**Background**

Shops that overhaul fans, rollers and aircraft propellers send their rotors away to be balanced. They want a horizontal dynamic balancing machine of their own. It spins a rotor about its axis and shows the mass and angle of the correction in two planes. We expect to sell 30 a year.

We are an ordinary machine builder with turning, milling, grinding, sheet metal, welding, painting and electrical assembly. Foundries, forges, heat treaters, moulders, gear cutters and catalogue suppliers are within reach.

**Goals**

- Rotors to 140 kg and 1,300 mm across, with journals of 20 to 90 mm, 70 to 850 mm apart.
- Propellers to 1,800 mm across and 15 kg. Their flange has six M8 on a 101.6 mm circle and a 47 mm spigot. Blades clear the floor by 250 mm.
- At least 950 r/min for small rotors, and 40 N m at 500 r/min for large ones.
- Residual unbalance of 1 g mm/kg.
- The operator can turn the rotor to the angle shown within 5 degrees.
- One person moves each support along the machine with a hand force under 150 N.
- A surface for 10 kg of tools and test masses that is out of the way when not used.

**Constraints**

- Rotor axis no higher than 1,400 mm, for a standing operator.
- No single lift over 800 kg when installing.
- Supply: three-phase 380 V, 50 Hz, fused at 16 A.
- Concrete floor, anchors allowed; 5 to 35 °C, metal dust.
- A rotor on the crane may knock a support at 0.2 m/s.
- IEC 60204-1 and ISO 14119. The customer fences the machine; the fence's door lock and emergency stop must connect to it.
- Works cost under EUR 30,000.

The designer's answer:

## A half-newton signal under a 140 kg rotor

At 1 g mm/kg, a 140 kg rotor keeps 140 g mm. At 600 r/min that is 140e-6 × 62.8² = 0.55 N. The same supports carry 1,373 N if the whole rotor sits on one of them, and take a knock from the crane that I estimate at 11 kN. The layout must keep every other sideways force away from them.

| Choice | Taken | Rejected | Why it loses |
|---|---|---|---|
| Support | stiff, force measured | soft, swing measured | needs calibrating for each new rotor; these shops see few alike |
| Drive | joint shaft at the rotor's end | belt round the rotor | 40 N m on a 92 mm arbor pulls at least 870 N sideways |
| Propeller | beyond the bed's end | above the bed | axis over 900 above the ways, on taller and softer supports |
| Speed | belt reduction and inverter | motor straight on the spindle | 40 N m from a 1,430 r/min motor means 6 kW, twice the motor and inverter to pay for |
| Bed | cast iron | welded steel | 50 mm way bars, long welds and the same machining |

## Supports that measure force

Each pedestal carries a bridge on two upright spring plates. They are stiff in height and yield only across the axis. Their webs are 43 wide, 16 thick and 124 long, so the pair gives 2 × 210,000 × 43 × 16³ / 124³ = 38.8 kN/mm. With 140 kg on one pedestal and 40 kg allowed for its moving parts, that is about 74 Hz on the springs alone, four times the top speed of 18.3 Hz.

A quartz force cell sits between a tongue on the bridge and a locked rod. Disc springs preload it to 2.3 kN, so it reads push and pull.

## One axis for every journal

Two rollers of 100, set 102 apart, carry the journal. Their carriage must rise as the journal gets smaller: from the setting for 70, it moves down 12 for a journal of 90 and up 36 for one of 20. It has 20 down and 42 up, on an M12 screw, and is clamped to two posts.

Each roller runs on two 6206 bearings that bear 22.4 kN at rest, twice the estimated knock. A hold-down closes over each journal: counter-rollers set by a screw on the left, a laminate pad on the right.

The pedestals slide on the bed and lock in its T-slots. A fixed chain lies between the ways, and a sprocket in each foot winds along it. A 100 kg pedestal drags with about 300 N. On a sprocket of 30 radius and a 250 spanner, that is 36 N at the hand.

## A propeller wider than the bed allows

The axis stands 1,215 above the floor and 765 above the ways. A blade of 900 radius then clears the floor by 315, and passes the bed's end by more than 200.

The propeller hangs 404 beyond the right rollers and lifts the left journal with about 80 N. The arbor's weight holds it down with about 260 N, so it stays on its rollers.

## Turning the rotor without pushing it

A 3 kW motor drives the spindle through two SPA belts. Steps of 100/238 and 149/194 give 601 and 1,098 r/min, and both pairs take the same 1,632 belt on centres of 546. The inverter covers what lies below and brakes the rotor.

The inverter could also reach the top speed by running the motor faster, with similar torque. The steps keep the motor at its rated speed, at the price of a belt change.

The spindle runs in two 6209 bearings 412 apart, in a cartridge that pulls out from the belt side. The joint shaft bends at two crosses and slides 15 each way. Behind its flange sits a dial of 254 with a mark each 5 degrees.

## No torque while a guard is open

A hinged guard covers the joint shaft's slide and its far joint. The first joint, beside the dial, stays open. The guard's solenoid lock and the fence's lock lie in both channels of a relay that frees the inverter's torque. Their solenoids free them only at standstill; a key releases them when the mains are off.

The electrics stand in their own cabinet with 19-inch panels, away from the headstock's vibration. Filtered air is blown in, to keep dust out. A folding shelf hangs on its side.

## What each piece is made of

| Pieces | Material | Process | What it asks of the shape |
|---|---|---|---|
| Bed | GJL-300 | cast from foam, milled, ground | open below; stock on ways and soles |
| Pedestal stands | GJL-300 | cast, milled | stock on machined faces |
| Headstock | S235, 8 to 25 thick | cut, welded, relieved, bored in line | both spindle bores in one setting |
| Spring plates | 42CrMo4 | milled, ground | fillets of 5 beside the web |
| Spindle, pins, yokes | C45 | turned, seats ground where needed | undercuts or fillets at the spindle's shoulders |
| Rollers | 100Cr6 | turned, hardened, ground | crown of 0.05 |
| Arbor | 42CrMo4 | turned, ground | centres at both ends |
| Press arm | ductile iron | sand cast | 1.5 degrees of draft |
| Cabinet panels, covers | DC01, 1.5 to 3 | laser cut, bent, welded | relieved corners |

The cost aim settles the bed's process. At 30 a year, foam patterns save the core boxes that its ribbed bays would need.

Bought in are the motor, inverter, belts, bearings, joint crosses, force cells, chain, guard lock, latches, switchgear, computer and drawer slides.

## Order of assembly

1. Level and anchor the bed on its eight screws, then grout it. Lay the chain.
2. Bolt down the headstock; fit motor, cartridge, pulleys and belts.
3. Build each pedestal on the bench and set it on the ways.
4. Fit joint shaft, rotor, guard and hold-downs.
5. Wire the cabinet, plug in the cells, calibrate with known masses.

## Check against the brief

| Target | Verdict |
|---|---|
| 140 kg | met: laid out for 160; with 140 all on one pedestal, the height screw's core sees 20 MPa and a roller's pin 24 MPa |
| 1,300 across | met: 1,530 over the ways |
| Journals 20 to 90 | met: 15 to 100 |
| 70 to 850 apart | met: 56 to 991 between roller middles |
| Propeller 1,800, floor 250 | met: 315; the arbor's adapter has the bolt circle and spigot |
| 950 r/min | met: 1,098 |
| 40 N m at 500 r/min | met: 0.95 × 20 × 2.38 = 45 N m |
| Mass and angle in two planes | not shown: two cells and a phase sensor feed the computer, but its software isn't in the model yet and must be written and tested |
| 1 g mm/kg | to be tested; a propeller can miss it: 0.02 play on its spigot lets it sit 0.01 off centre, or 10 g mm/kg, so that seat must lose its play |
| Angle within 5 degrees | met: marks each 5 degrees put the reading within 2.5, and the slide's play adds under 1 |
| Hand force 150 N | met: 36 N, from assumed friction |
| 10 kg surface | to be tested: the bracket's rating is open |
| Axis 1,400 | met: 1,215 |
| Lift 800 kg | met by estimate: the bed is about 670 kg; to be weighed |
| 16 A | met: 8 A |
| 35 °C and dust | to be tested |
| Knock at 0.2 m/s | open: 140 kg stopped by one pedestal's springs gives 0.2 × √(38.8e6 × 140) = 14.7 kN, over my 11; to be worked out with the cell's stiffness, then tested |
| Fence's lock and stop | met: one 12-pole socket takes both |
| Both standards | to be tested |
| EUR 30,000 | not costed; foam patterns, one belt size and catalogue units serve it, but the parts must be priced before release |

Weak spots that remain:

- Nothing on the machine encloses the propeller; safety there rests on the site's fence. That stays open: the buyer must say whether it stops a thrown test mass.
- The shaft guard starts 88 in front of the drive flange, so the first joint also relies on that fence, or the guard must be lengthened over it.
- Changing speed steps means padlocking the isolator and taking off the belt cover.
- For journals under 40, one counter-roller comes off and the other moves to the middle.
- The arbor suits propellers; fans and rollers each need an adapter to the joint shaft's 90 mm flange; none is drawn yet.
- The cabinet must stand forward of the headstock, or its shelf cannot fold up.
- Until the soles are grouted, the levelling pads press on the floor with about 8.4 MPa on average; the buyer's concrete grade is still to be asked for.

design.py (build123d, millimetres) builds the pieces and their assembly, and ends with product, the parts list, where each made piece names the folder of its shop programs. Its other words: bodies: what moves as one, the first standing still; joins: how the copies of a body hold; joints: a tree, each at 0 in the pose drawn; stops: copies that meet at the end of a range; couples: gears, screws, belts and cables; followers: pushed along until they touch; order: each copy with the way it comes from, and how far; show: about six seconds of the product at work; stands: false if it is held, hung or bolted down; mounted: what a wall, door or bench holds; bends: pressed aside as the other moves; yearly: how many are made in a year; spec: the ratings, loads, sizes and flows of such a product; drives: what moves each axis; tools: tool points with their payload; harnesses: wires and cables with their ends, holds and runs, cut to length. Part 1 of 8:

FILE: design.py
"""Horizontal hard-bearing balancing machine with end drive, set up for a three-blade propeller."""

import math

from build123d import *


X, Y, Z, NX, NY, NZ = (1, 0, 0), (0, 1, 0), (0, 0, 1), (-1, 0, 0), (0, -1, 0), (0, 0, -1)
BOTH = (-1, 1)
CUT = Mode.SUBTRACT
CLEAR = {3: 3.4, 4: 4.5, 5: 5.5, 6: 6.6, 8: 9, 10: 11, 12: 13.5, 16: 17.5, 20: 22}  # clearance holes, ISO 273
PITCH = {3: 0.5, 4: 0.7, 5: 0.8, 6: 1, 8: 1.25, 10: 1.5, 12: 1.75, 16: 2, 20: 2.5}
TAP_DRILL = {3: 2.5, 4: 3.3, 5: 4.2, 6: 5, 8: 6.8, 10: 8.5, 12: 10.2, 16: 14}
M12_UNDERCUT, M16_UNDERCUT = (9.4, 4), (13, 5)  # DIN 76
WASHER_M12, WASHER_M16 = (13, 24, 2.5), (17, 30, 3)  # ISO 7089
M6_SINK = 13.5  # countersink for ISO 10642
SPINDLE_CENTRE_D, CENTRE_D, NOSE_CENTRE_D = 8.5, 13, 21  # centre holes, DIN 332
DRAFT = 1.5  # of sand castings
EDGE_BREAK = 0.5  # on the cut edges of bed and headstock that a hand meets

# Bed: x from its headstock end, z from the floor
BED_L, BED_W, BED_H = 2000, 500, 450
BED_WALL, BED_DECK, BED_RIB, BED_FILLET = 16, 20, 14, 10
BED_RIBS = (400, 800, 1200, 1600)
SOLE_IN, SOLE_OUT, SOLE_H, BED_LIFT = 180, 300, 30, 8
JACK_X, JACK_Y = (220, 740, 1260, 1780), 270
JACKS = [(x, s * JACK_Y) for x in JACK_X for s in BOTH]
# Each jacking screw stands on a steel pad in a pocket of the sole. With 30 kN in each anchor the floor bears 8.4 MPa until the soles are grouted.
JACK_PAD, JACK_PAD_T, JACK_POCKET, JACK_TIP = 50, 10, 52, (12, 3)
POCKET_X, POCKET_W, POCKET_DEEP, POCKET_Z = (92, BED_L - 92), 122, 70, (42, 295)
ANCHOR_Y, ANCHOR_HOLE = 212, 24  # for M20 anchors
SLING_X, SLING_Z, SLING_D = (500, 1500), 110, 60
SLING_TUBE = SLING_D + 2 * BED_RIB  # guides the lifting bar from wall to wall
WAY_IN, WAY_H, WAY_CHAMFER, SLOT_Y = 160, 50, 3, 205
SLOT_THROAT, SLOT_ROOM, SLOT_LIP, SLOT_FLOOR = 18, 31, 18, 30.5  # T-slot 18, DIN 650
CHANNEL_Z = BED_H - 14.5
NAMEPLATE, NAMEPLATE_AT, NAMEPLATE_HOLES = (546, 78), (1038, 239), (530, 62)
AXIS_H = 765  # above the ways
AXIS_Z = BED_H + AXIS_H

# Traverse chain, ISO 606 08B-1
CHAIN_PITCH, CHAIN_ROLLER, CHAIN_INNER, CHAIN_PLATE, CHAIN_PLATE_T, CHAIN_PIN = 12.7, 8.51, 7.75, 11.8, 1.5, (4.45, 17)
CHAIN_X, CHAIN_LINKS, CHAIN_Z = 574, 111, CHANNEL_Z + CHAIN_PLATE / 2
CHAIN_L = CHAIN_LINKS * CHAIN_PITCH
CHAIN_STUD = 36  # from the last pin to the tip of each tension screw
CHAIN_BLOCK_X, CHAIN_BLOCK_L, CHAIN_BLOCK_Y = 554, 16, 18
END_PLATE_T, END_PLATE_Y, END_PLATE_Z = 8, 11, 425

# Headstock
HEAD_L, HEAD_H = 460, 950
HEAD_BASE, HEAD_END, HEAD_SIDE, HEAD_TOP, HEAD_RELIEF = 25, 12, 8, 8, 6
HEAD_FLOOR, HEAD_WALL_H = BED_H + HEAD_BASE, HEAD_H - HEAD_BASE - HEAD_TOP
HEAD_BOLTS = [(x, s * SLOT_Y) for x in (80, 380) for s in BOTH]
HEAD_PINS, HEAD_PIN_L = [(x, SLOT_Y) for x in (35, 425)], 36  # they stand in the rear T-slot
LOUVRE_PANEL, LOUVRE_Z, LOUVRE_WINDOW, LOUVRE_SCREW = (392, 290), 652, (350, 244), 136
LOUVRE_L, LOUVRE_W, LOUVRE_H, LOUVRE_PITCH, LOUVRE_ROWS, LOUVRE_X = 80, 12, 5, 20.5, 10, 72
LOUVRES, LOUVRE_CORNER = [(s * LOUVRE_X, (k - (LOUVRE_ROWS - 1) / 2) * LOUVRE_PITCH + 4) for s in BOTH for k in range(LOUVRE_ROWS)], 4
THIN = 1.5  # sheet of the covers
CABLE_HOLE = 14  # in the guard's foot and tray
MOTOR_HATCH, MOTOR_HATCH_Z, HATCH_LIP = (290, 390), 685, 14
HEAD_GLANDS, HEAD_GLAND_Z = {"motor": 120, "phase": 200, "guard": 280}, 860  # in the back wall
COVER_W, COVER_D, COVER_Z = 360, 158, (500, 1155)
HOOD_R, HOOD_D, COVER_RIM = 170, 150, 22
COVER_SCREWS = [(s * (COVER_W / 2 + 12), z) for s in BOTH for z in (540, 830, 1120)]

MOTOR_STEPS, SPINDLE_STEPS = (100, 149), (238, 194)
BELT_CENTRES, GROOVE_PITCH, GROOVE_EDGE, GROOVE_W, GROOVE_RIM, GROOVE_DEEP = 546, 15, 10, 11, 2.75, 13.75
STEP_W = GROOVE_PITCH + 2 * GROOVE_EDGE
PULLEY_X = -40  # inner faces of both pulleys
MOTOR_Z = AXIS_Z - BELT_CENTRES
MOTOR_RPM, MOTOR_NM = 1430, 20
# The motor plate is hinged at the back and hangs on one eye bolt at the front. Swung up by 11 degrees it shortens the centres by 38, to fit or shift
# the belts; swung down by 9 it takes up 35, ISO 155.
MOTOR_PLATE_T, MOTOR_PLATE_END, MOTOR_PLATE_Y, MOTOR_PLATE_LIP = 20, 210, (-100, 230), 4  # its lip reaches into the hatch, under the motor's feet
ROCKER_Y, ROCKER_LUG, ROCKER_ARM = 215, (36, 12), 14  # the hinge, width and thickness of its lug, and the arm's end past the eye bolt
SHOULDER_SCREW = (12, 15, 10, 16, 18, 9)  # diameter and length of shoulder, thread and head, ISO 7379
TENSION_AT, TENSION_L, TENSION_EYE = (70, -170), 200, (25, 14)  # DIN 444 M12
TENSION_BRACKET, TENSION_Z, TENSION_SWAY = (84, 50, 12), 668, 8  # the bolt sways back in the bracket's slot as the plate swings
PHASE_R, PHASE_GAP = 96, 1

# Spindle cartridge, stations along x
HOUSING_D, HOUSING_FLANGE, HOUSING_PCD, HOUSING_X = 120, 160, 140, (-14, 440)
BOSS_D, BOSS_L = 160, 32
BEARING_6209 = (45, 85, 19)
REAR_BEARING_X, FRONT_BEARING_X = 6, 418
WAVE_SPRING, WAVES = (74, 84, 0.7, 2), 5  # bore, outside, strip, fitted height; squeezed by 1.5 it gives 280 N
NUT_PCD = 55  # of the lock nut's locking screws and spanner holes
CAP_D, CAP_T, CAP_PCD, CAP_SPIGOT = 118, 12, 102, 3
SEAT_D, NOSE_X, NOSE_L, TAIL_L = 35, 455, 36, 68
KEY_10, KEY_10_SUNK, KEYWAY_DEEP, KEYSEAT_FILLET = (10, 8, 32), 5, 3.3, 0.5  # DIN 6885
UNDERCUT_W, UNDERCUT_DEEP, UNDERCUT_R = 3.5, 0.7, 0.6  # on the spindle, rounded against hardening cracks
RETAINER_PCD, RETAINER_THREAD = 21, 15  # two screws off the axis hold each hub, so that braking can't undo them
SPINDLE_FIT, SPINDLE_COLLAR, LOCK_THREAD = 45.01, (54, 5), (16, 1.5)  # k5 seats; the lock nut's thread, length and pitch
HOUSING_FIT, HOUSING_LAND, SPACER = HOUSING_D - 0.03, 45, (45.1, 55)
FRONT_SEAL, REAR_SEAL = (50, 72, 8), (40, 62, 7)

# Dial, drive flange and joint shaft
DIAL_D, DIAL_X, DIAL_T, DIAL_HUB = 254, 486, 8, 12
TICKS, TICK_R, TICK_W, TICK_DEEP = ((72, 8), (12, 16)), 124, 1, 0.3  # number and length: one each 5 degrees, a long one each 30
FLANGE_D, FLANGE_HUB, FLANGE_X = 126, 70, 502
JOINT_FLANGE, JOINT_SPIGOT, JOINT_PCD, JOINT_T = 90, 47, 74.5, 8  # DIN 90 companion flange
YOKE_D, YOKE_GAP, YOKE_EAR, JOINT_REACH = 58, 35, 26, 42
YOKE_THROAT, YOKE_FILLET, YOKE_SHOULDER, YOKE_SHANK = 18, 4, 28, 44
CUP, CUP_FLOOR, CUP_SEAL = (10, 18, 8.5), 2, (16, 2.5)  # greased needle cups of a joint cross 18 x 47, and their lip seals
PRESS = 0.03  # interference of pressed pins, cups and bushes
CUP_R, CUP_GROOVE = 23.5, (19, 1.1)  # outer face of a cup, groove to DIN 472
CROSS_HUB, CROSS_ARM, CROSS_PLAY = (6, 13), 12, 0.02
CROSS_TILT, CROSS_PIVOT, CROSS_DRAW = 26, (16, -22), [(27, 9), (33, 20), (90, 50)]  # a cross leaves its yoke tilted about this point, then drawn at these angles and so far
SLIDE_AF, SLIDE_HEX, SOCKET_HEX = 22, (52, 122), 60  # hexagon of the sliding middle
SHAFT_TRAVEL, LOCK_SLOT = 15, SLIDE_AF / 2 - 3  # each way; the floor of the slot in which the lock screw keeps both halves together
SLEEVE_X = 800
JOINT_X = (FLANGE_X + JOINT_REACH, SLEEVE_X - JOINT_REACH)
INDEX, INDEX_Z = (DIAL_X - HEAD_L, 50, 22), 1368

# Shaft guard
GUARD_X, GUARD_L, GUARD_W, GUARD_Z, GUARD_T = 590, 230, 130, (1147, 1220, 1286), 2
GUARD_LATCH_X, GUARD_LATCH_Z = (62, 168), 1200
GUARD_HINGE_L, GUARD_HINGE_R, GUARD_SEAL = 180, 3.5, 3
SWITCH, SWITCH_X, SWITCH_Z, SWITCH_HOLES, SWITCH_PAD = (36, 18, 13), 132, (1202, 1242), 22, 6
INTERLOCK, INTERLOCK_TOP, INTERLOCK_LEAD = (75, 75, 15), 25, (25, 43.5)  # the lid's solenoid lock; its top above, and its cable beside and below its screws
RELEASE_X, RELEASE_SOCKET, RELEASE_HOLE = -20, (8, 6), 10  # the lock's auxiliary release, turned by a triangular key through the tray's floor
GUARD_MOUNT_X = 730  # a saddle ties its cable to that floor
ACTUATOR, ACTUATOR_PLAY = (12, 29, 2), 3  # the tongue that it locks
ARM_TUBE, ARM_WALL, ARM_Z, ARM_KNEE, ARM_SLOPE = 40, 3, 1036, 634, 60
ARM_FOOT, ARM_HOLES = (100, 62, 8), (76, 40)
ARM_L, STRUT_L = ARM_KNEE - HEAD_L - ARM_FOOT[2], (GUARD_Z[0] - ARM_Z) / math.sin(math.radians(ARM_SLOPE))

# Arbor: diameter and the x at which it ends
ARBOR_X, JOURNAL_D, ARBOR_D, ARBOR_FILLET = 885, 70, 92, 0.8
SLEEVE_D, SLEEVE_END, SLEEVE_SCREW_X, SLEEVE_SCREW_R = 100, 990, 935, 28
ADAPTER_X, ADAPTER_D, ADAPTER_END, SPIGOT_D, SPIGOT_L = 2033, 96, 2184, 50, 60
ARBOR_STEPS = [(JOURNAL_D - 0.02, SLEEVE_END), (ARBOR_D, 1070), (JOURNAL_D, 1257), (ARBOR_D, 1845), (JOURNAL_D, ADAPTER_X), (SPIGOT_D - 0.02, ADAPTER_X + SPIGOT_L)]
KEY_14, KEY_14_SUNK, KEYWAY_14_DEEP = (14, 9, 45), 5.5, 3.8  # DIN 6885
DRIVE_SEAT, SLOTTING_RELIEF, DRAW_BORE = 8.2, (60, 6), 26
FLANGE_HOLE = 8.4  # close fit for M8
PROP_FLANGE, PROP_FLANGE_T, PROP_PCD, PROP_SPIGOT = 124, 14, 101.6, 47

# Propeller, the workpiece
BLADE_X, BLADE_TURN, BLADE_ROOT = 2280, 8.5, 58
BLADE_ROWS = [  # radius, chord, thickness, blade angle, shift along the chord, shift along x
    (125, 58, 56, 50, 0, 0), (170, 86, 43, 47, 4, -1), (215, 108, 34, 43, 4, -2), (290, 122, 25, 36, 1, 0),
    (430, 112, 17, 26, -4, 3), (600, 84, 11, 20, -9, 10), (760, 55, 7, 19, -8, 18), (910, 22, 3, 18, 0, 25)]
SPINNER_X = 2200
SPINNER_ROWS = [(147, 0), (139, 60), (123, 130), (101, 200), (71, 269), (33, 337), (18, 359)]  # radius, length
SPINNER_L, SPINNER_HOLE, SPINNER_SCREWS = 369, 100, 9

# Pedestals: x outward from the face that looks at the other one, z from the ways
PEDESTAL_X = (1130, 1873)
FOOT_L, FOOT_H, FOOT_RELIEF = 115, 102, 6
FRAME_T, FRAME_W = 45, 340
SHOULDER_Z, SPRING_L, SPRING_PAD, SPRING_T, SPRING_WEB, SPRING_FILLET = 342, 224, 50, 22, 16, 5
SPRING_HOLES = (13, 37, SPRING_L - 37, SPRING_L - 13)
# Two dowels at each end of a spring plate locate the bridge on its stand within 0.1. They are pressed into both, and the hardened plate slips over them.
SPRING_DOWEL, SPRING_DOWEL_X, SPRING_DOWEL_HOLE = (6, 32), 14, 6.1
SPRING_DOWEL_Z, SPRING_DOWEL_SUNK = (SPRING_PAD / 2, SPRING_L - SPRING_PAD / 2), SPRING_DOWEL[1] - SPRING_T
CORE_Y, CORE_FLOOR = FRAME_W / 2 - SPRING_T, SHOULDER_Z + SPRING_PAD + 25
WINDOW_W, WINDOW_Z, LEG_HOLE, LEG_HOLE_Z = 180, (110, 292), 9, 180
GUSSET_T, GUSSET_FOOT = 15, 55
BOLT_X, SHAFT_X, SHAFT_Z, SHAFT_D = 72, 45, 22, 16
BUSH, TRAVERSE_HEAD, TRAVERSE_PIN = (16, 22, 25), (24, 16), 5  # the pins bear 80 N m from a spanner
SPROCKET_SLOT, FOOT_CORE = (28, 85, 80), (75, 124, 80)
SPROCKET_TEETH, SPROCKET_D, SPROCKET_T, SPROCKET_HUB, SPROCKET_PIN = 15, 66, 7.2, (32, 27), 8.5
BRIDGE_Z, POST_T, POST_IN, POST_TOP = 586, 22, 120, 805
KNUCKLE, FORK_W, FORK_Z, PIN_D = 13, 10, 770, 8
POST_Z, POST_W, POST_PROUD = 630, FRAME_W / 2 - POST_IN, 1  # the posts stand on two horns of the bridge, and the carriage bears on them alone
POST_SCREW_Y, POST_THREAD, POST_HOLE, POST_SEAT = 15, 18, 10, (14, 10)
DOWEL, DOWEL_SUNK, POST_DOWELS = (5, 16), 11, [(s * 5.5, s * 5.5) for s in BOTH]
SCALE, SCALE_Z, SCALE_T = (20, 88), 678, 1
SCALE_JOURNALS, SCALE_TICKS, SCALE_TICK_W = range(15, 101, 5), (17, 9), 0.6  # a long tick for each 10 of the journal's diameter
TENON_H, TENON_W, TENON_END, TEE_NUT_L, SPOT_FACE = 14, SLOT_THROAT - 0.1, 14, 28, (33, 1)
LEAD_WELL, LEAD_WELL_FLOOR, LEAD_BORE, LEAD_Z = 26, 307, 14.5, 320  # the force cell's cable goes down a well and out at the back
LEAD_SOCKET, LEAD_THREAD, CELL_LEAD_D = 16, 12, 2.5  # there it ends in a BNC socket
WIPER, WIPER_X = (8, BED_W / 2 - WAY_CHAMFER - WAY_IN, 4), (9, FOOT_L - 9)  # felt strips, let into the soles
OILER_D, OIL_WELL, OILERS = 8, (11, 85), [(24, s * y) for s in BOTH for y in (184, 230)]  # one over each sole
PIN_Y, PIN_Z = FRAME_W / 2 - KNUCKLE, POST_TOP - KNUCKLE
CELL_Z, CELL, TONGUE_W, EAR_Y, ROD_L, ROD_TIP = 465, (30, 22), 30, (55, 80), 80, 14
# One rod is locked as the cell's abutment. The other presses tongue and cell against it through disc springs: half a turn from first touch gives 2.3 kN.
# The cell's range is five times the blow of a full rotor that swings against a roller at 0.2 m/s; the other way the discs go flat after 0.3.
DISC_STACK, ROD_TIP_D, CELL_SOCKET_R = (8.2, 18, 6.3), 8, 23
CELL_SPIGOT, TONGUE_BORE = 10, 10.2  # the bore centres the cell, and stands 1.1 clear of the rod's tip
PLATE_SCREWS, COVER_THREAD = [(y, 548) for y in (-110, 0, 110)], 9
PLATE_T = 3  # the covers ring at 60 Hz, over three times the top speed
ROLLER_D, ROLLER_W, ROLLER_Y = 100, 20, 51
ROLLER_RECESS, ROLLER_EDGE, ROLLER_CROWN, ROLLER_FILLET = (74, 90, 2), 2, 0.05, 0.8
ROLLER_HEIGHTS = {d: AXIS_H - math.sqrt(((ROLLER_D + d) / 2) ** 2 - ROLLER_Y ** 2) for d in SCALE_JOURNALS}
ROLLER_Z = ROLLER_HEIGHTS[JOURNAL_D]
BEARING_6206, BEARING_6305, BEARING_CORNER = (30, 62, 16), (25, 62, 17), 1
# A roller's two bearings bear 22.4 kN at rest: twice the 11 kN with which a full rotor knocks against it.
ROLLER_SPACER, ROLLER_HUB, ROLLER_SPIGOT, ROLLER_HEAD = (30.1, 38, 2), 72, 22, (37, 4, 32)  # the pin's head: diameter, height, across flats
ROLLER_FIT = 0.015  # seats M6: they grip the turning outer rings and leave the bearings their clearance
ROLLER_HUB_W = 2 * BEARING_6206[2] + ROLLER_SPACER[2]
ROLLER_REACH = ROLLER_HUB_W + ROLLER_SPACER[2]  # from the carriage's face
CARRIAGE_T, CARRIAGE_Z, CARRIAGE_RANGE = 16, (632, 714), (-20, 42)
ROLLER_SEAT_L, ROLLER_PIN_L, ROLLER_THREAD = ROLLER_REACH - 0.5, ROLLER_REACH + CARRIAGE_T - 3, 24
CLAMP_Y, CLAMP_Z, CLAMP_SLOT, CLAMP_NECK = POST_IN + POST_W / 2, 672, 16, 24
CLAMP_WINDOW = (CLAMP_SLOT, CLAMP_NECK + CARRIAGE_RANGE[1] - CARRIAGE_RANGE[0])
CLAMP_WINDOW_Z = CLAMP_Z + sum(CARRIAGE_RANGE) / 2 - POST_Z
LIFT_X, LIFT_NECK, LIFT_NECK_L, LIFT_L, LIFT_ROOM = POST_T + CARRIAGE_T / 2, 20, 16, 106, (13, 84)
LIFT_GROOVE, WASHER_M5 = 15.5, (5.3, 10, 1)  # for the screw that keeps the height nut in the bridge
LIFT_SPIGOT, LIFT_PLAIN, RAM_SPIGOT, PINNED_L = 8, 14, 12, 14  # pinned ends of height screw and ram
TRAVERSE_BACK, TRAVERSE_GAP = 230, 50
BUFFER_PINS, BUFFER_AF, BUFFER_THREAD = [(0, s * 100, 50) for s in BOTH], 19, 18  # the feet meet on these, with rollers and hold-downs 14 apart

# Left hold-down. Both counter-rollers bear on journals of 40 to 100; for 15 to 40 one is taken off, and the other moves to the crosshead's middle hole
PRESS_T, PRESS_TOP, PRESS_HEAD_Z, PRESS_HEAD_X, PRESS_HEAD_W = 32, 920, 884, (-30, 49), 44
TONGUE_R, PRESS_STOCK = 9, 3
PRESS_CROWN = 40  # half the arch's width under its head: the counter-rollers pass it by 4 on a journal of 100
RAM_X, RAM_D, RAM_Z, RAM_RANGE, FEED_X = 27, 25, (850, 1020), (-95, 17), -18
COUNTER_Y, COUNTER_PIN_L, CROSSHEAD_T, LINK_T = 33, BEARING_6305[2] + 0.8, 18, 10
COUNTER_Z = AXIS_H + math.sqrt(((BEARING_6305[1] + JOURNAL_D) / 2) ** 2 - COUNTER_Y ** 2)
COUNTER_HOLES = [(-COUNTER_Y, 0), (0, -3), (COUNTER_Y, 0)]
RAM_BUSH = (RAM_D, 28, 12)  # ISO 3547, one at each end of the guide; they run dry
WHEEL_D, WHEEL_H, FEED_L, FEED_COLLAR, LATCH_PIN_L = 100, 42, 152, (20, 5), 25
WHEEL_PLAY, WHEEL_PIN_Z = 0.7, 8  # the link's end play between collar and hub takes up the tolerance of its plate
WHEEL_Z = LINK_T + WHEEL_PLAY

# Right hold-down, with a catch pad
CHEEK_T, CHEEK_TOP, GUIDE_Z = 6, 911, 858
CHEEK_SCREWS = [(-134, 815), (-120, 825), (-24, 880), (24, 880), (120, 825), (134, 815)]
STEM, STEM_Z, STEM_RANGE, STEM_LOCK_Z, PAD_T = (18, 25), (821, 960), (-30, 25), 895, 14
CATCH_SEAT, BOLT_SLOT, STEM_SLOT = 819, 8.6, 3
CATCH_PAD = (24, 28)  # it passes between the rollers, down to a journal of 15
PAD_SEAT, PAD_BORE, WASHER_M6 = 6, 13, (6.4, 12, 1.6)  # its screw's head lies 3 under its face
# A pin through cheeks and stem locks the pad within 5 of the journal, which needs 9 or more to get past it; the stem screw only takes up the play
STEM_PIN, STEM_PIN_HOLE, STEM_PIN_Y, STEM_PIN_Z, STEM_HOLES = (5, 38), 5.2, 7.5, (866, 881), range(25, 86, 10)
PIN_HOLES, STEM_PIN_AT = [(0, STEM_PIN_Y, z) for z in STEM_PIN_Z], (POST_T + CHEEK_T, STEM_PIN_Y, STEM_PIN_Z[0])

# Ranges of what is worked by hand, degrees
JOINT_BEND, HOIST, ARM_OPEN, SWING_OPEN, CLAMP_EASE, KNOB_EASE = 5.5, 15, 90, 140, 90, 1800
LID_OPEN, LATCH_OPEN, BAIL_OPEN, DOOR_OPEN = 180, 130, 180, 130
LID_DRAW = 0.35  # the latches draw the lid into its seal as they pass dead centre
CLAMP_TURNS, KNOB_TURNS = 14, 11  # until they come off their threads

# Cabinet: x from the middle of its front, y into it
CABINET_AT, CABINET_TURN = (-115, -915, 0), 49  # it stands free, set forward until its shelf folds up clear of the headstock
CAB_W, CAB_D, CAB_H, CAB_T, CAB_LID, CAB_POST = 540, 800, 1760, 2, 3, 25
CAB_OPEN = CAB_W - 2 * CAB_POST
CAB_RAILS = {"plinth": (CAB_LID, 100), "middle": (835, 859), "head": (1672, CAB_H - CAB_LID), "back": (1600, CAB_H - CAB_LID)}
CAB_RETURN, CLINCH = 22, {4: (5.4, 7.9, 2), 5: (6.4, 8.7, 2), 6: (8.75, 11, 4)}  # hole, body and height of the clinch nuts
RACK_W, RACK_HOLES, RACK_Y, RACK_ANGLE = 483, 465, 4, (20, 3)  # IEC 60297
PANELS = {"control": (860, 1037), "drawer": (1038, 1102), "blank": (1103, 1282), "screen": (1283, 1671)}
PANEL_SCREWS = {"control": (876, 1022), "blank": (1139, 1244), "screen": (1308, 1651)}
DOOR_Z, DOOR_GAP, DOOR_D, PIVOT, PIVOT_HOLE = (102, 833), 3, 14, (230, 7.2), 6.2
DOOR_FRAME, DOOR_FRAME_W = (CAB_OPEN + 2 * CAB_T, CAB_RAILS["middle"][0] - CAB_RAILS["plinth"][1] + 2 * CAB_T), 24
DOOR_SEAL, DOOR_SEAL_W, SEAL_BITE, SEAL_INSET = (460, 715), 12, 0.4, 16  # on the hinge side seal and stop run inside the pivots
LOCK_AT, LOCK_PLATE = (-200, 448), (28, 84)
EYES = [(s * 248, y) for s in BOTH for y in (38, CAB_D - 38)]
OUTLET_AT = (365, 1528)
FAN_AT = (250, 300)  # it blows filtered air in under the inverter, and keeps the cabinet above the pressure outside
SCREEN, SCREEN_Z, SCREEN_T, SCREEN_CUT, SCREEN_SCREWS = (372, 310), 1482, 8, (340, 278), (356, 294)
COMPUTER_SOCKETS = [(x, (3 - SCREEN_CUT[1]) / 2, -35) for x in (105, 36, -119)]  # 24 V and two USB, underneath
GLASS, DISPLAY, GLASS_UP = (322, 276), (296, 237), 6
ISOLATOR_AT, LAMP_AT, ESTOP_AT, BUTTONS_AT = (-180, 950), (-90, 974), (165, 948), [(30, 900), (90, 900), (-30, 900)]
SPARES_AT = [(-30, 974), (30, 974), (90, 974), (-90, 900)]
DEVICE_HOLE = 22.5  # IEC 60947-5-1
PULL, PULL_CAP, PULL_HOLES = (92, 42), 8, 35
DRAWER_D, DRAWER_Z, DRAWER_H = 310, 1045, 44
KEYBOARD, KEYBOARD_Y, KEYBOARD_LEAD_X, PLUG_HOLE = (360, 140, 14), -50, 120, 22
RUNNER_Z, RUNNER_Y, RUNNER_T, RUNNER_X = 1069, 12, 3, CAB_OPEN / 2 - RACK_ANGLE[0]
UPRIGHT_Y, UPRIGHT, UPRIGHT_Z = 400, (60, 30, 3), (120, 1300)
GEAR_PLATE, GEAR_Z, GEAR_SCREWS = (470, 680, 3), 480, (444, 640)
DIN_Z, DIN_L, VFD_AT = (680, 185), 320, (-70, 440)
MAINS_COVER_T, MAINS_COVER_BEAD = 1, 0.4
VFD_STAND, VFD_STAND_FOOT, VFD_STAND_HOLES = (150, 200, 65), 23, (178, 160)  # it sets the heat sink in front of the ducts, with 100 free above and below
RESISTOR_AT, RESISTOR_HOLES, HEAT_SHIELD = (-140, 620, 1470), 100, (160, 240)  # high in the empty rear of the cabinet, by the air outlet
RAIL_DEVICES = {  # place along the upper rail, mains to the left of 24 V; width, height, depth, nose, shoulder
    "Main breaker": (-130, (53.4, 85, 68, 45, 44)), "Control breaker": (-90, (17.8, 85, 68, 45, 44)), "Contactor": (-40, (55, 85, 97, 51, 68)),
    "Power supply": (20, (40, 125, 113, 110, 100)), "Safety relay": (70, (45, 100, 115, 80, 95)), "Supply terminals": (110, (34, 72, 62, 45, 52)),
    "Lock fuse": (132, (8, 72, 56, 45, 44)), "Lock relay": (148, (22.5, 100, 115, 80, 95))}
RAIL_TERMINALS = {  # the same, along the lower rail
    "Mains terminals": (-130, (41, 48, 42, 33, 32)), "Earth bar": (-70, (56, 48, 30, 20, 26)), "Standstill monitor": (30, (45, 87, 114, 60, 80)),
    "Guard terminals": (90, (28, 48, 42, 33, 32)), "Fence terminals": (130, (44, 48, 42, 33, 32))}
DUCT, DUCT_SLOTS, DUCT_X, DUCT_Z, DUCT_SCREW = (40, 60, 1.5), (12, 20), 190, (275, 575, 795), 30
DUCT_LIP = (0.8, 4)  # the lids snap under it
FLOOR_DUCT, FLOOR_DUCT_L, FLOOR_DUCT_RAMP = (70, 20, 1.5), 750, 15  # covers the cables between cabinet and bed
FLOOR_DUCT_AT, FLOOR_DUCT_TURN, FLOOR_DUCT_DIVIDER = (-390, 138, 0), 30, 2
TIE_BAR_X, TIE_BAR_W, TIE_BAR_Z = FLOOR_DUCT_L / 2 - 10, 4, 5  # across each mouth of the floor duct
DUCT_L, RISER_L, RISER_Z = 2 * DUCT_X - DUCT[0], DUCT_Z[-1] - DUCT_Z[0] + DUCT[0], (DUCT_Z[0] + DUCT_Z[-1]) / 2
DUCT_SCREWS = [*[(s * (DUCT_L / 2 - DUCT_SCREW), z) for z in DUCT_Z for s in BOTH], *[(a * DUCT_X, RISER_Z + b * (RISER_L / 2 - DUCT_SCREW)) for a in BOTH for b in BOTH]]
TIE_RAIL, TIE_TAB, TIE_SLOT, TIE_PITCH, TIE_SLOTS = (CAB_W - 2 * CAB_T, 20, 3), 25, (10, 4), 14, 31
UPRIGHT_RAILS, FLAT_RAILS = [(380, 880), (380, 1180), (620, 1260), (620, 220), (620, 620), (620, 1020)], [(120, 880), (330, 1134), (120, 1260)]
EARTH_AT, BED_EARTHS, HEAD_EARTH = (250, 200), [(60, 380), (440, 380)], (440, 540)  # earth screws on uprights, bed and headstock
BED_END_EARTH, DUCT_EARTH, DUCT_LUG = (0, 120, 60), (345, -56, 12), 20  # these bond the floor duct, whose divider screens the signals
EARTH_STUD, EARTH_WASHER, LUG_T = (14, 2, 14), (6.4, 11, 0.7), 1  # flange, its height and the length of an M6 weld stud
PANEL_STUD_X, SIDE_STUD_Y, PANEL_STUD_Z, DOOR_STUD, BACK_STUD = -185, 110, (1010, 1200, 1305), (160, 720), (-130, 420)
BACK_Z, BACK_SCREW_Z, BACK_LAP, BACK_TAPE_T, BACK_SEAL_T = 160, (220, 710, 1200, 1690), 18, 3, 2  # the foam tape, free and squeezed
BACK, BACK_MIDDLE = (CAB_W - 10, CAB_H - CAB_LID - BACK_Z + BACK_LAP), (CAB_H - CAB_LID + BACK_Z - BACK_LAP) / 2
CAB_GLANDS = {"mains": -189, "motor": -105, "phase": 105, "guard": 147, "earth": -147}
CAB_COUPLERS, COUPLER_THREAD = {"left cell": 63, "right cell": 21}, (12.7, 0.907)  # BNC feed-throughs, thread 1/2-28 UNEF
CAB_ENTRIES = CAB_GLANDS | CAB_COUPLERS
FENCE_X, FENCE_THREAD = 189, 16  # socket for the door switch of the site's fence
MAINS_D, MOTOR_CABLE_D, SIGNAL_D, USB_D, POWER_GLAND, SIGNAL_GLAND = 10.6, 8.5, 4.8, 4, 20, 12
GLAND_THREAD = {name: POWER_GLAND if name in ("mains", "motor") else SIGNAL_GLAND for name in CAB_GLANDS}
MOUNT, STAND_MOUNTS = (22, 15, 7), [(x, s * BED_W / 2, 75) for x, s in zip((FOOT_L - 20, 11), BOTH)]  # screwed saddles for cable ties
CELL_MOUNTS = [[(x, 340) for x in range(410, 1251, 280)], [(x, 290) for x in range(460, 1501, 260)]]
BED_MOUNTS = [*[(x, 350) for x in HEAD_GLANDS.values()], *CELL_MOUNTS[0], *CELL_MOUNTS[1]]
UNIT, UNIT_Z, UNIT_WINDOW = (300, 240, 60), 1125, (146, 24)
UNIT_LID_LEG, UNIT_LID_SCREWS = 20, [(s * 80, UNIT[2] - 12) for s in BOTH]
BOARD, BOARD_T, BOARD_CORNER, BOARD_HOLES, BOARD_Y, BOARD_Z = (160, 100), 1.6, 2, (150, 90), 64, 12
BOARD_SOCKETS = {"J3": -58, "J4": -34, "J2": -8, "J6": 13, "J5": 36, "J1": 59}  # along its rear edge
CELL_SOCKETS, BNC, BNC_AXIS, BNC_OUT = ("J4", "J3"), (14.5, 14, 13.5), 7, 21  # their body, height of their axis, reach past the edge
BNC_JACK, BNC_FLANGE, BNC_SHANK = (9.6, 12), 3, 10  # barrel of a socket; flange and thread of those in a wall
BNC_SUNK, BNC_PEG, BNC_PEGS = 3.2, 2, [(s * 5.1, -7.4) for s in BOTH]
SHELF, SHELF_PIVOT, SHELF_CORNER, SHELF_HANG = (300, 320, 20), (292, 158, 845), (12, 15), 2.5
STAY_Y, STAY_SCREWS, STAY_WALL_SCREWS, BUFFER_AT = 95, (-60, -250), (-80, -170), (30, 553)
CAB_PLATE, CAB_PLATE_AT, SIGN_AT = (282, 40), (12, 51), (-14, 480)

# Motor, IEC 100L on feet
MOTOR_H = 100  # shaft height
MOTOR_A = 160  # foot holes' spacing across the shaft
MOTOR_B = 140  # foot holes' spacing along the shaft
MOTOR_C = 63  # shaft's shoulder to the first foot holes
MOTOR_K = 12  # foot holes
MOTOR_HA = 13  # foot thickness
MOTOR_D = 28  # shaft diameter
MOTOR_E = 60  # shaft length from its shoulder
MOTOR_SHOULDER = 30  # shaft diameter behind the shoulder
MOTOR_F = 8  # key width
MOTOR_GA = 31  # shaft's underside to the key's top
MOTOR_KEY = 50  # key length
MOTOR_TAP = 10  # centre thread in the shaft's end
MOTOR_AC = 196  # housing diameter over the fins
MOTOR_LB = 312  # length behind the shaft's shoulder
MOTOR_AD = 150  # axis to the top of the terminal box
MOTOR_BOX = 105  # terminal box width and length

# Toggle latches of the shaft guard
LATCH_L = 75  # length shut, from the lever's tail to the bail's end
LATCH_W = 25  # width over the bail
LATCH_T = 1.2  # sheet thickness
LATCH_XB = 28  # bail's outer end, from the lever's pivot
LATCH_BAIL_T = 3  # the bail's wire
LATCH_ZP = 8.4  # lever's pivot above the base's back
LATCH_ZB = 6  # middle of the bail above the base's back
LATCH_RP = 6.6  # lever's height above its pivot
LATCH_E = 7  # bail's pivot behind the lever's pivot
LATCH_PIN = 3  # rivet diameter
LATCH_BL = 42  # base's tail, from the lever's pivot
LATCH_HX = [-11, -36]  # screw holes, from the lever's pivot
LATCH_HOLE = 4.3  # screw hole

# Their catch plates
KEEPER_W = 25  # width
KEEPER_T = 1.2  # sheet thickness
KEEPER_LONG = 16.29  # length over all
KEEPER_HOOK = 12.5  # hook's width; goes inside the bail
KEEPER_ZB = 6  # middle of the bail above the back
KEEPER_BAR = 3  # wire that the hook takes
KEEPER_HX = 9.5  # screw holes behind the bearing line
KEEPER_PITCH = 14  # between the two screw holes
KEEPER_HOLE = 4.3  # screw hole

# Clamping levers of the carriages
LEVER_L = 92  # lever length, from the axis to the tip
LEVER_D = 10  # thread diameter
LEVER_STUD = 40  # stud length below the seat
LEVER_HUB = 25  # hub diameter
LEVER_COLLAR = 18.5  # diameter of the insert's seat
LEVER_SEAT = 9  # height of the insert below the hub
LEVER_HH = 36  # height of the hub's top over the seat
LEVER_H = 54  # height of the lever's tip over the seat
LEVER_LIFT = 4.5  # lift that frees the teeth

# Lifting eyes, DIN 580 M12
EYE_D = 12  # thread, major diameter
EYE_PITCH = 1.75  # thread pitch
EYE_L = 20.5  # thread length below the collar
EYE_COLLAR = 30  # collar diameter
EYE_E = 10  # collar height
EYE_OUTER = 54  # ring, outer diameter
EYE_INNER = 30  # ring, inner diameter
EYE_H = 53  # from the seat to the ring's top

# Cam lock of the door
LOCK_D = 19  # barrel's thread
LOCK_FLAT = 16  # barrel across its two flats
LOCK_L = 20  # barrel length under the head
LOCK_HEAD = 23  # head diameter
LOCK_HEADH = 2.5  # head height
LOCK_PLUG = 13  # plug diameter
LOCK_AF = 22  # nut across flats
LOCK_NUT = 3  # nut thickness
LOCK_DOOR = 4  # door thickness that the nut is drawn for
LOCK_CAM = 40  # cam length from the plug's axis
LOCK_CAMW = 16  # cam width
LOCK_CAMT = 2  # cam thickness
LOCK_OFFSET = 6  # the cam's tip stands back from its root, behind the door's frame
LOCK_SCREW = 8  # cam screw's head, across flats
LOCK_KEYW = 7.5  # key blade width
LOCK_KEYL = 16  # key blade length in the plug

# Drawer slides
SLIDE_H = 35  # height of the slide
SLIDE_L = 300  # length, shut
SLIDE_DEEP = 12.7  # thickness, from cabinet to drawer
SLIDE_T = 1.0  # steel thickness
SLIDE_BALL = 3.2  # ball diameter
SLIDE_MH = 28  # height of the middle rail
SLIDE_DH = 21  # height of the drawer rail
SLIDE_CX = [37, 165, 261]  # screw holes of the cabinet rail, back from the front end
SLIDE_DX = [35, 150, 265]  # screw holes of the drawer rail, back from the front end
SLIDE_HOLE = 4.5  # screw hole

# Main switch
ISOLATOR_A = 64  # front plate, square
ISOLATOR_PLATE = 6  # front plate thickness
ISOLATOR_E = 48  # fixing holes apart, both ways
ISOLATOR_SCREW = 4  # fixing screw
ISOLATOR_CENTRE = 12  # panel hole for the shaft
ISOLATOR_PANEL = 2  # panel thickness that it is drawn for
ISOLATOR_B = 58  # switch body, square
ISOLATOR_BASE = 22  # depth of the indexing part behind the panel
ISOLATOR_STAGE = 12.8  # depth of one contact stage
ISOLATOR_STAGES = 2  # stages, two contacts each
ISOLATOR_GRIP = 44  # knob's grip length
ISOLATOR_KNOB_D = 48  # knob's drum
ISOLATOR_COLLAR = 56  # collar round the drum
ISOLATOR_COLLAR_H = 14  # height of both above the plate
ISOLATOR_HASP = 8  # openings for a padlock's shackle; those of drum and collar meet only with the switch off
ISOLATOR_KNOB_H = 26  # knob height above the plate
ISOLATOR_ANGLES = [0, 60]  # knob angles of the positions, clockwise from the top

# Emergency stop
ESTOP_D = 22  # threaded body in the hole
ESTOP_COLLAR = 29.5  # collar diameter
ESTOP_COLLAR_H = 11  # collar height
ESTOP_HEAD = 40  # mushroom head diameter
ESTOP_HEAD_H = 19  # head height
ESTOP_RISE = 39  # head's top above the panel
ESTOP_TRAVEL = 5  # travel to the latch
ESTOP_PANEL = 2  # panel thickness that it is drawn for
ESTOP_MAX_PANEL = 5  # thickest panel
ESTOP_NUT = 29  # fixing ring diameter
ESTOP_NUT_H = 6  # fixing ring height
ESTOP_DEEP = 47  # depth behind the panel's front
ESTOP_BLOCK_W = 10  # width of one contact block
ESTOP_BLOCK_L = 38  # length of the contact blocks
ESTOP_BLOCKS = 2  # contact blocks side by side
ESTOP_SCREW = 5.5  # head of a terminal screw, turned from behind

# Start and stop buttons
BUTTON_BEZEL = 29.5  # bezel diameter
BUTTON_BEZEL_H = 11  # bezel height
BUTTON_THREAD = 22  # barrel thread, major diameter
BUTTON_BUTTON = 22.5  # button diameter
BUTTON_RAISE = 0  # button's top above the bezel
BUTTON_TRAVEL = 4  # button travel
BUTTON_PANEL = 2  # panel thickness for which the nut is drawn
BUTTON_BLOCKS = [-10, 10]  # x of each contact block's middle
BUTTON_BLOCK_L = 40  # contact block length, along y
BUTTON_DEPTH = 52  # depth behind the panel's front

# Power lamp
LAMP_D = 22  # body's thread
LAMP_HEAD = 29  # collar diameter
LAMP_FRONT = 12  # height in front of the panel
LAMP_DEPTH = 42  # depth behind the panel's front face
LAMP_SEAL = 28  # outside diameter of the rubber ring under the collar
LAMP_NUT = 29  # nut diameter
LAMP_NUTH = 5  # nut thickness
LAMP_PANEL = 2  # panel thickness that the nut is drawn for
LAMP_SCREW = 6.5  # terminal screw's head
LAMP_SPIGOT, LAMP_SEAT, LAMP_POSTS = 18, 6, [(s * (LAMP_D / 4 + 0.5), 0, 9 - LAMP_DEPTH) for s in BOTH]  # seats of lens and terminals

# Filter fan
FAN_W = 148.5  # grille, width and height
FAN_CUT, FAN_CORNER = 124, 3  # square cut-out
FAN_FRONT = 16  # height over the wall
FAN_LOUVRE = 12  # pitch of the louvres
FAN_FRAME, FAN_RIM, FAN_BARB = 18, 9, 0.4  # the frame's depth behind the wall's outer face, its rim and its barbs
FAN_WHEEL = (120, 115, 38)  # side, bore and depth of the fan

# Inverter
VFD_W = 140  # width
VFD_H = 184  # height
VFD_D = 158  # depth
VFD_HX = 126  # holes apart across
VFD_HY = 172  # holes apart upright
VFD_HOLE = 5  # screw hole
VFD_SINK = 55  # depth of the heat sink
VFD_BODY = 159  # height of heat sink and housing
VFD_FAN, VFD_FAN_X = (50, 47, 12), 27  # side, bore and depth of the two fans on the heat sink, and their place

# Worked out from the sizes above
INDEX_HOLES, END_WASHER, SOCKET_L, SLIDE_LOCK, DRAW_SEAT, BLADE_SEAT = 17, (45, 7), 147, 125, 90, 60
MOTOR_HUB = MOTOR_E + 1  # the pulley's hub stands past the shaft's end, so that the end washer draws it against the shoulder
HEEL_Y, RAM_LOCK_Z = FRAME_W / 2 - 4, (PRESS_TOP + PRESS_HEAD_Z) / 2
STOP_X = PEDESTAL_X[0] - TRAVERSE_BACK - BOLT_X - TEE_NUT_L / 2 - 6.5  # half a T-nut and half a screw head past the travel's end
MOTOR_FEET = [(PULLEY_X + MOTOR_C + x, s * MOTOR_A / 2) for x in (0, MOTOR_B) for s in BOTH]
MOTOR_PLATE_Z, ROCKER_Z = MOTOR_Z - MOTOR_H - MOTOR_PLATE_T, MOTOR_Z - MOTOR_H - MOTOR_PLATE_T / 2
MOTOR_PLATE_X, ROCKER_ARM_X = (HEAD_END + WASHER_M12[2], MOTOR_PLATE_END), TENSION_AT[0] - SHOULDER_SCREW[1] / 2
ROCKER_SEATS = [(MOTOR_PLATE_X[0], ROCKER_Y, NX), (MOTOR_PLATE_X[1], ROCKER_Y, X), (ROCKER_ARM_X, TENSION_AT[1], X)]  # of the shoulder screws in its edges
KEYS_X = (PULLEY_X - TAIL_L / 2, NOSE_X + NOSE_L / 2)
RETAINER_SCREWS = [(0, s * RETAINER_PCD / 2, END_WASHER[1]) for s in BOTH]
KEEPER_Z = GUARD_LATCH_Z + LATCH_XB - LATCH_BAIL_T
KEEPER_SCREWS = [(GUARD_X + x + s * KEEPER_PITCH / 2, KEEPER_Z + KEEPER_HX) for x in GUARD_LATCH_X for s in BOTH]
SWITCH_Y = GUARD_T + SWITCH_PAD - GUARD_W / 2
SWITCH_SCREWS = [[(GUARD_X + SWITCH_X + s * SWITCH_HOLES / 2, z) for s in BOTH] for z in SWITCH_Z]
REAR_SEAT_END = REAR_BEARING_X + BEARING_6209[2] + WAVE_SPRING[3]
COLLAR_X, SLEEVE_FLOOR = FRONT_BEARING_X + BEARING_6209[2], ARBOR_X - SLEEVE_X - 3
BOARD_POSTS = [(a * BOARD_HOLES[0] / 2, BOARD_Y + b * BOARD_HOLES[1] / 2) for a in BOTH for b in BOTH]
SIDE_NUTS = [BUFFER_AT, *[(SHELF_PIVOT[1] + s * STAY_Y, SHELF_PIVOT[2] + down) for s in BOTH for down in STAY_WALL_SCREWS]]
CELL_LEAD_Y, STRUT_X = TONGUE_W / 2 + CELL[1] / 2 - 2, ARM_KNEE + STRUT_L * math.cos(math.radians(ARM_SLOPE))
ROD_REACH = (TONGUE_W / 2 + DISC_STACK[2] - ROD_TIP, TONGUE_W / 2 + CELL[1])
MOTOR_ENTRY = (PULLEY_X + 0.14 * MOTOR_AC + 0.62 * MOTOR_BOX, MOTOR_BOX / 2 + 3, MOTOR_Z + (MOTOR_AD + MOTOR_AC / 2) / 2 - 4)
RACK_SCREWS = [(s * RACK_HOLES / 2, z) for zs in PANEL_SCREWS.values() for z in zs for s in BOTH]
DRAWER_W = 2 * (RUNNER_X - SLIDE_DEEP)
BACK_HOLES = [(s * (CAB_OPEN / 2 + 10), z - BACK_MIDDLE) for s in BOTH for z in BACK_SCREW_Z]
BACK_SPACER = (5.3, 10, BACK_SEAL_T)  # the tape grips it; the screws draw up on it, and squeeze the tape by a third


# ---------------------------------------------------------------- features

def on(at, way=Z, x_dir=None):
    """A place whose z points along way."""
    return Plane(origin=at, z_dir=way, x_dir=x_dir or (Y if way in (X, NX) else X)).location


def on_axis(x, way=X, turn=0):
    return on((x, 0, AXIS_Z), way) * Rot(0, 0, turn)


def circle_of(pcd, count, z=0, start=0):
    return [(pcd / 2 * math.cos(a), pcd / 2 * math.sin(a), z) for a in (math.radians(start + 360 * k / count) for k in range(count))]


def corners(size, at=(0, 0)):
    return [(at[0] + a * size[0] / 2, at[1] + b * size[1] / 2) for a in BOTH for b in BOTH]


def about(width, middle=0):
    return middle - width / 2, middle + width / 2


def block(xs, ys, zs, mode=Mode.ADD):
    with Locations((min(xs), min(ys), min(zs))):
        Box(abs(xs[1] - xs[0]), abs(ys[1] - ys[0]), abs(zs[1] - zs[0]), align=Align.MIN, mode=mode)


def boss(points, way, d, length, mode=Mode.ADD):
    with Locations(*[on(p, way) for p in points]):
        Cylinder(d / 2, length, align=(Align.CENTER, Align.CENTER, Align.MIN), mode=mode)


def drill(points, way, d, depth):
    boss(points, way, d, depth, CUT)


def tapped(points, way, d, depth):
    """Blind threads; the tap drill runs three pitches deeper."""
    drill(points, way, d, depth)
    drill(points, way, TAP_DRILL[d], depth + 3 * PITCH[d])


def turned(profile, mode=Mode.ADD, corner=chamfer):
    """Revolves a closed profile of (diameter, z) about z; a third size breaks that corner."""
    with BuildSketch(Plane.XZ) as half:
        with BuildLine():
            Polyline([(p[0] / 2, p[1]) for p in profile], close=True)
        make_face()
        for d, z, size in (p for p in profile if len(p) == 3 and p[2]):
            corner(half.vertices().sort_by_distance((d / 2, z, 0))[0], size)
    revolve(half.sketch, Axis.Z, mode=mode)


def stepped(start, steps, lead=0.0, mode=Mode.ADD, edge=0.0):
    """A shaft or bore along z from (diameter, end) steps, with a lead-in at both ends and a chamfer on each shoulder's edge."""
    rim = [(steps[0][0], start, lead)]
    for (d, z), (following, _) in zip(steps, steps[1:]):
        rim += [(d, z, edge * (d > following + 3 * edge)), (following, z, edge * (following > d + 3 * edge))]
    turned([(0, start), *rim, (*steps[-1], lead), (0, steps[-1][1])], mode)


def neck(d, shoulder, width, radius=0):
    """An undercut beside a shoulder, for a thread or a grinding wheel to run out."""
    turned([(d, shoulder, radius), (d + 6, shoulder), (d + 6, shoulder + width), (d, shoulder + width, radius)], CUT, fillet)


def centre_hole(z, way, d):
    """A 60 degree centre, DIN 332."""
    with Locations(on((0, 0, z), way)):
        Cone(d / 2, 0, d / 2 / math.tan(math.radians(30)), align=(Align.CENTER, Align.CENTER, Align.MIN), mode=CUT)


def prism(plane, points, length, mode=Mode.ADD, taper=0):
    """Extrudes an outline of (u, v) or (u, v, corner radius) along the plane's normal."""
    with BuildSketch(plane) as outline:
        with BuildLine():
            Polyline([p[:2] for p in points], close=True)
        make_face()
        for u, v, radius in (p for p in points if len(p) == 3):
            fillet(outline.vertices().sort_by_distance((u, v, 0))[0], radius)
    extrude(outline.sketch, length, dir=plane.z_dir, taper=taper, mode=mode)


def pad(plane, places, size, radius, length, mode=Mode.ADD):
    """Extrudes rectangles with round corners; a radius of half the width gives slots."""
    with BuildSketch(plane) as outline:
        with Locations(*places):
            if 2 * radius >= min(size):
                SlotOverall(max(size), min(size), rotation=90 * (size[1] > size[0]))
            else:
                RectangleRounded(*size, radius)
    extrude(outline.sketch, length, dir=plane.z_dir, mode=mode)


def hexagon(af, z, height, mode=Mode.ADD):
    with BuildSketch(Plane.XY.offset(z)) as outline:
        RegularPolygon(af / 2, 6, major_radius=False)
    extrude(outline.sketch, height, mode=mode)

def folded(plane, points, t, length):
    """Sheet bent at right angles, inside radius t. The points follow one face; the metal lies to their left."""
    ways = [(Vector(b) - Vector(a)).normalized() for a, b in zip(points, points[1:])]
    lefts = [Vector(-w.Y, w.X) * t for w in ways]
    near, far = [points[0]], [tuple(Vector(points[0]) + lefts[0])[:2]]
    for k, p in enumerate(points[1:-1]):
        outside = ways[k].cross(ways[k + 1]).Z > 0
        near.append((*p, 2 * t if outside else t))
        far.append((*tuple(Vector(p) + lefts[k] + lefts[k + 1])[:2], t if outside else 2 * t))
    prism(plane, [*near, points[-1], tuple(Vector(points[-1]) + lefts[-1])[:2], *far[::-1]], length)


def tray(w, h, deep, t):
    """A sheet on z = 0 with four flanges folded up and relieved corners."""
    relief = 2 * t + 0.5
    folded(Plane.XZ.offset(relief - h / 2), [(-w / 2, deep), (-w / 2, 0), (w / 2, 0), (w / 2, deep)], t, h - 2 * relief)
    folded(Plane.YZ.offset(relief - w / 2), [(-h / 2, deep), (-h / 2, 0), (h / 2, 0), (h / 2, deep)], t, w - 2 * relief)


def keyseat(d, z, key, depth, hardened=False):
    """The seat of a parallel key, on the +x side of a shaft."""
    with BuildPart(mode=Mode.PRIVATE) as seat:
        pad(Plane.YZ.offset(d / 2 - depth), [(0, z)], (key[0], key[2]), key[0], 2 * depth)
        if hardened:
            fillet(seat.edges().group_by(Axis.X)[0], KEYSEAT_FILLET)
    add(seat.part, mode=CUT)


def symmetric(half):
    return half + [(-p[0], *p[1:]) for p in half[::-1] if p[0]]


# ---------------------------------------------------------------- standard parts

HEX_AF = {3: 5.5, 4: 7, 5: 8, 6: 10, 8: 13, 10: 16, 12: 18, 16: 24, 20: 30}


def make_cap_screw(d, length):
    head, key = {3: (5.5, 2.5), 4: (7, 3), 5: (8.5, 4), 6: (10, 5), 8: (13, 6), 10: (16, 8), 12: (18, 10), 16: (24, 14)}[d]
    with BuildPart() as screw:
        stepped(-length, [(d, 0), (head, d)], 0.06 * d)
        hexagon(key, 0.45 * d, d, CUT)
    return screw.part


def make_button_screw(d, length):
    head, high, key = {3: (5.7, 1.65, 2), 4: (7.6, 2.2, 2.5), 5: (9.5, 2.75, 3), 6: (10.5, 3.3, 4)}[d]
    with BuildPart() as screw:
        with BuildSketch(Plane.XZ):
            with BuildLine():
                rest = Polyline((0.27 * head, high), (0, high), (0, -length), (d / 2, -length), (d / 2, 0), (head / 2, 0), (head / 2, 0.2 * high))
                RadiusArc(rest @ 0, rest @ 1, 0.6 * head)
            make_face()
        revolve(axis=Axis.Z)
        hexagon(key, 0.4 * high, high, CUT)
    return screw.part


def make_sunk_screw(d, length):
    with BuildPart() as screw:
        turned([(0, -length), (d, -length), (d, -0.62 * d), (2.24 * d, 0), (0, 0)])
        hexagon(0.6 * d, -0.4 * d, d, CUT)
    return screw.part


def make_hex_bolt(d, length):
    with BuildPart() as bolt:
        stepped(-length, [(d, 0)])
        hexagon(HEX_AF[d], 0, 0.63 * d)
    return bolt.part


def make_set_screw(d, length):
    with BuildPart() as screw:
        stepped(-length, [(d, 0)], 0.1 * d)
        hexagon(d / 2, -0.4 * d, d, CUT)
    return screw.part


def make_nut(d, high=None, af=None):
    with BuildPart() as nut:
        hexagon(af or HEX_AF[d], 0, high or {4: 3.2, 5: 4.7, 6: 5.2, 8: 6.8, 10: 8.4, 12: 10.8, 16: 14.8}[d])
        drill([(0, 0, 0)], Z, d, 2 * d)
    return nut.part


def make_locking_nut():
    with BuildPart() as nut:  # ISO 10511 M4
        turned([(4, 0), (6.6, 0), (6.6, 5, 0.5), (4, 5)])
        add(make_nut(4))
    return nut.part


def make_clinch_nut(d):
    hole, body, high = CLINCH[d]
    with BuildPart() as nut:
        turned([(d, -0.9), (hole, -0.9), (hole, 0), (body, 0), (body, high), (d, high)])
    return nut.part


def make_ring(bore, outside, width):
    with BuildPart() as ring:
        turned([(bore, 0), (outside, 0), (outside, width), (bore, width)])
    return ring.part


def make_inner_ring(bearing):
    bore, outside, width = bearing
    return make_ring(bore, bore + 0.32 * (outside - bore), width)


def make_outer_ring(bearing):
    bore, outside, width = bearing
    race = bore + 0.32 * (outside - bore) + 0.1
    with BuildPart() as ring:
        turned([(race, 0), (outside, 0, BEARING_CORNER), (outside, width, BEARING_CORNER), (race, width)])
    return ring.part


def make_pin(d, length):
    with BuildPart() as pin:
        stepped(0, [(d, length)], 0.06 * d)
    return pin.part


def make_spring_pin(d, length):
    with BuildPart() as pin:  # ISO 8752, as it sits in its hole
        turned([(0.6 * d, -length / 2), (d, -length / 2, 0.1 * d), (d, length / 2, 0.1 * d), (0.6 * d, length / 2)])
        block(about(0.12 * d), (0, d), about(length), CUT)
    return pin.part


def make_e_clip():
    with BuildPart() as clip:  # DIN 6799, 6
        turned([(6, 0), (12, 0), (12, 0.7), (6, 0.7)])
        block((0, 6), about(5.2), (0, 0.7), CUT)
    return clip.part


def make_key(size):
    with BuildPart() as key:
        pad(Plane.YZ, [(0, 0)], (size[0], size[2]), size[0], size[1])
        chamfer(key.edges().filter_by(Axis.X, reverse=True), KEYSEAT_FILLET)
    return key.part


def make_shaft_seal(size):
    bore, outside, width = size
    with BuildPart() as seal:
        turned([(bore + 2, 0), (outside, 0), (outside, width), (outside - 4, width), (outside - 4, 2), (bore + 5, 2), (bore + 4, width - 1), (bore, width - 1), (bore, width - 2)])
    return seal.part


def make_circlip():
    with BuildPart() as clip:  # DIN 472, 18 x 1
        turned([(15, 0), (CUP_GROOVE[0], 0), (CUP_GROOVE[0], 1), (15, 1)])
        block((0, CUP_GROOVE[0]), about(4), (0, 1), CUT)
    return clip.part


def make_tee_nut():
    with BuildPart() as nut:  # DIN 508, for T-slot 18
        block(about(TEE_NUT_L), about(TEE_NUT_L), (-10, 0))
        block(about(TEE_NUT_L), about(SLOT_THROAT - 0.4), (0, 10))
        drill([(0, 0, -10)], Z, 16, 20)
    return nut.part


def make_gland(d, cable):
    with BuildPart() as gland:  # EN 62444
        stepped(-8, [(d, 0), (d + 1, 24)], 1)
        hexagon(d + 4, 0, 4)
        hexagon(d + 4, 10, 10)
        drill([(0, 0, -8)], Z, cable, 32)
    return gland.part
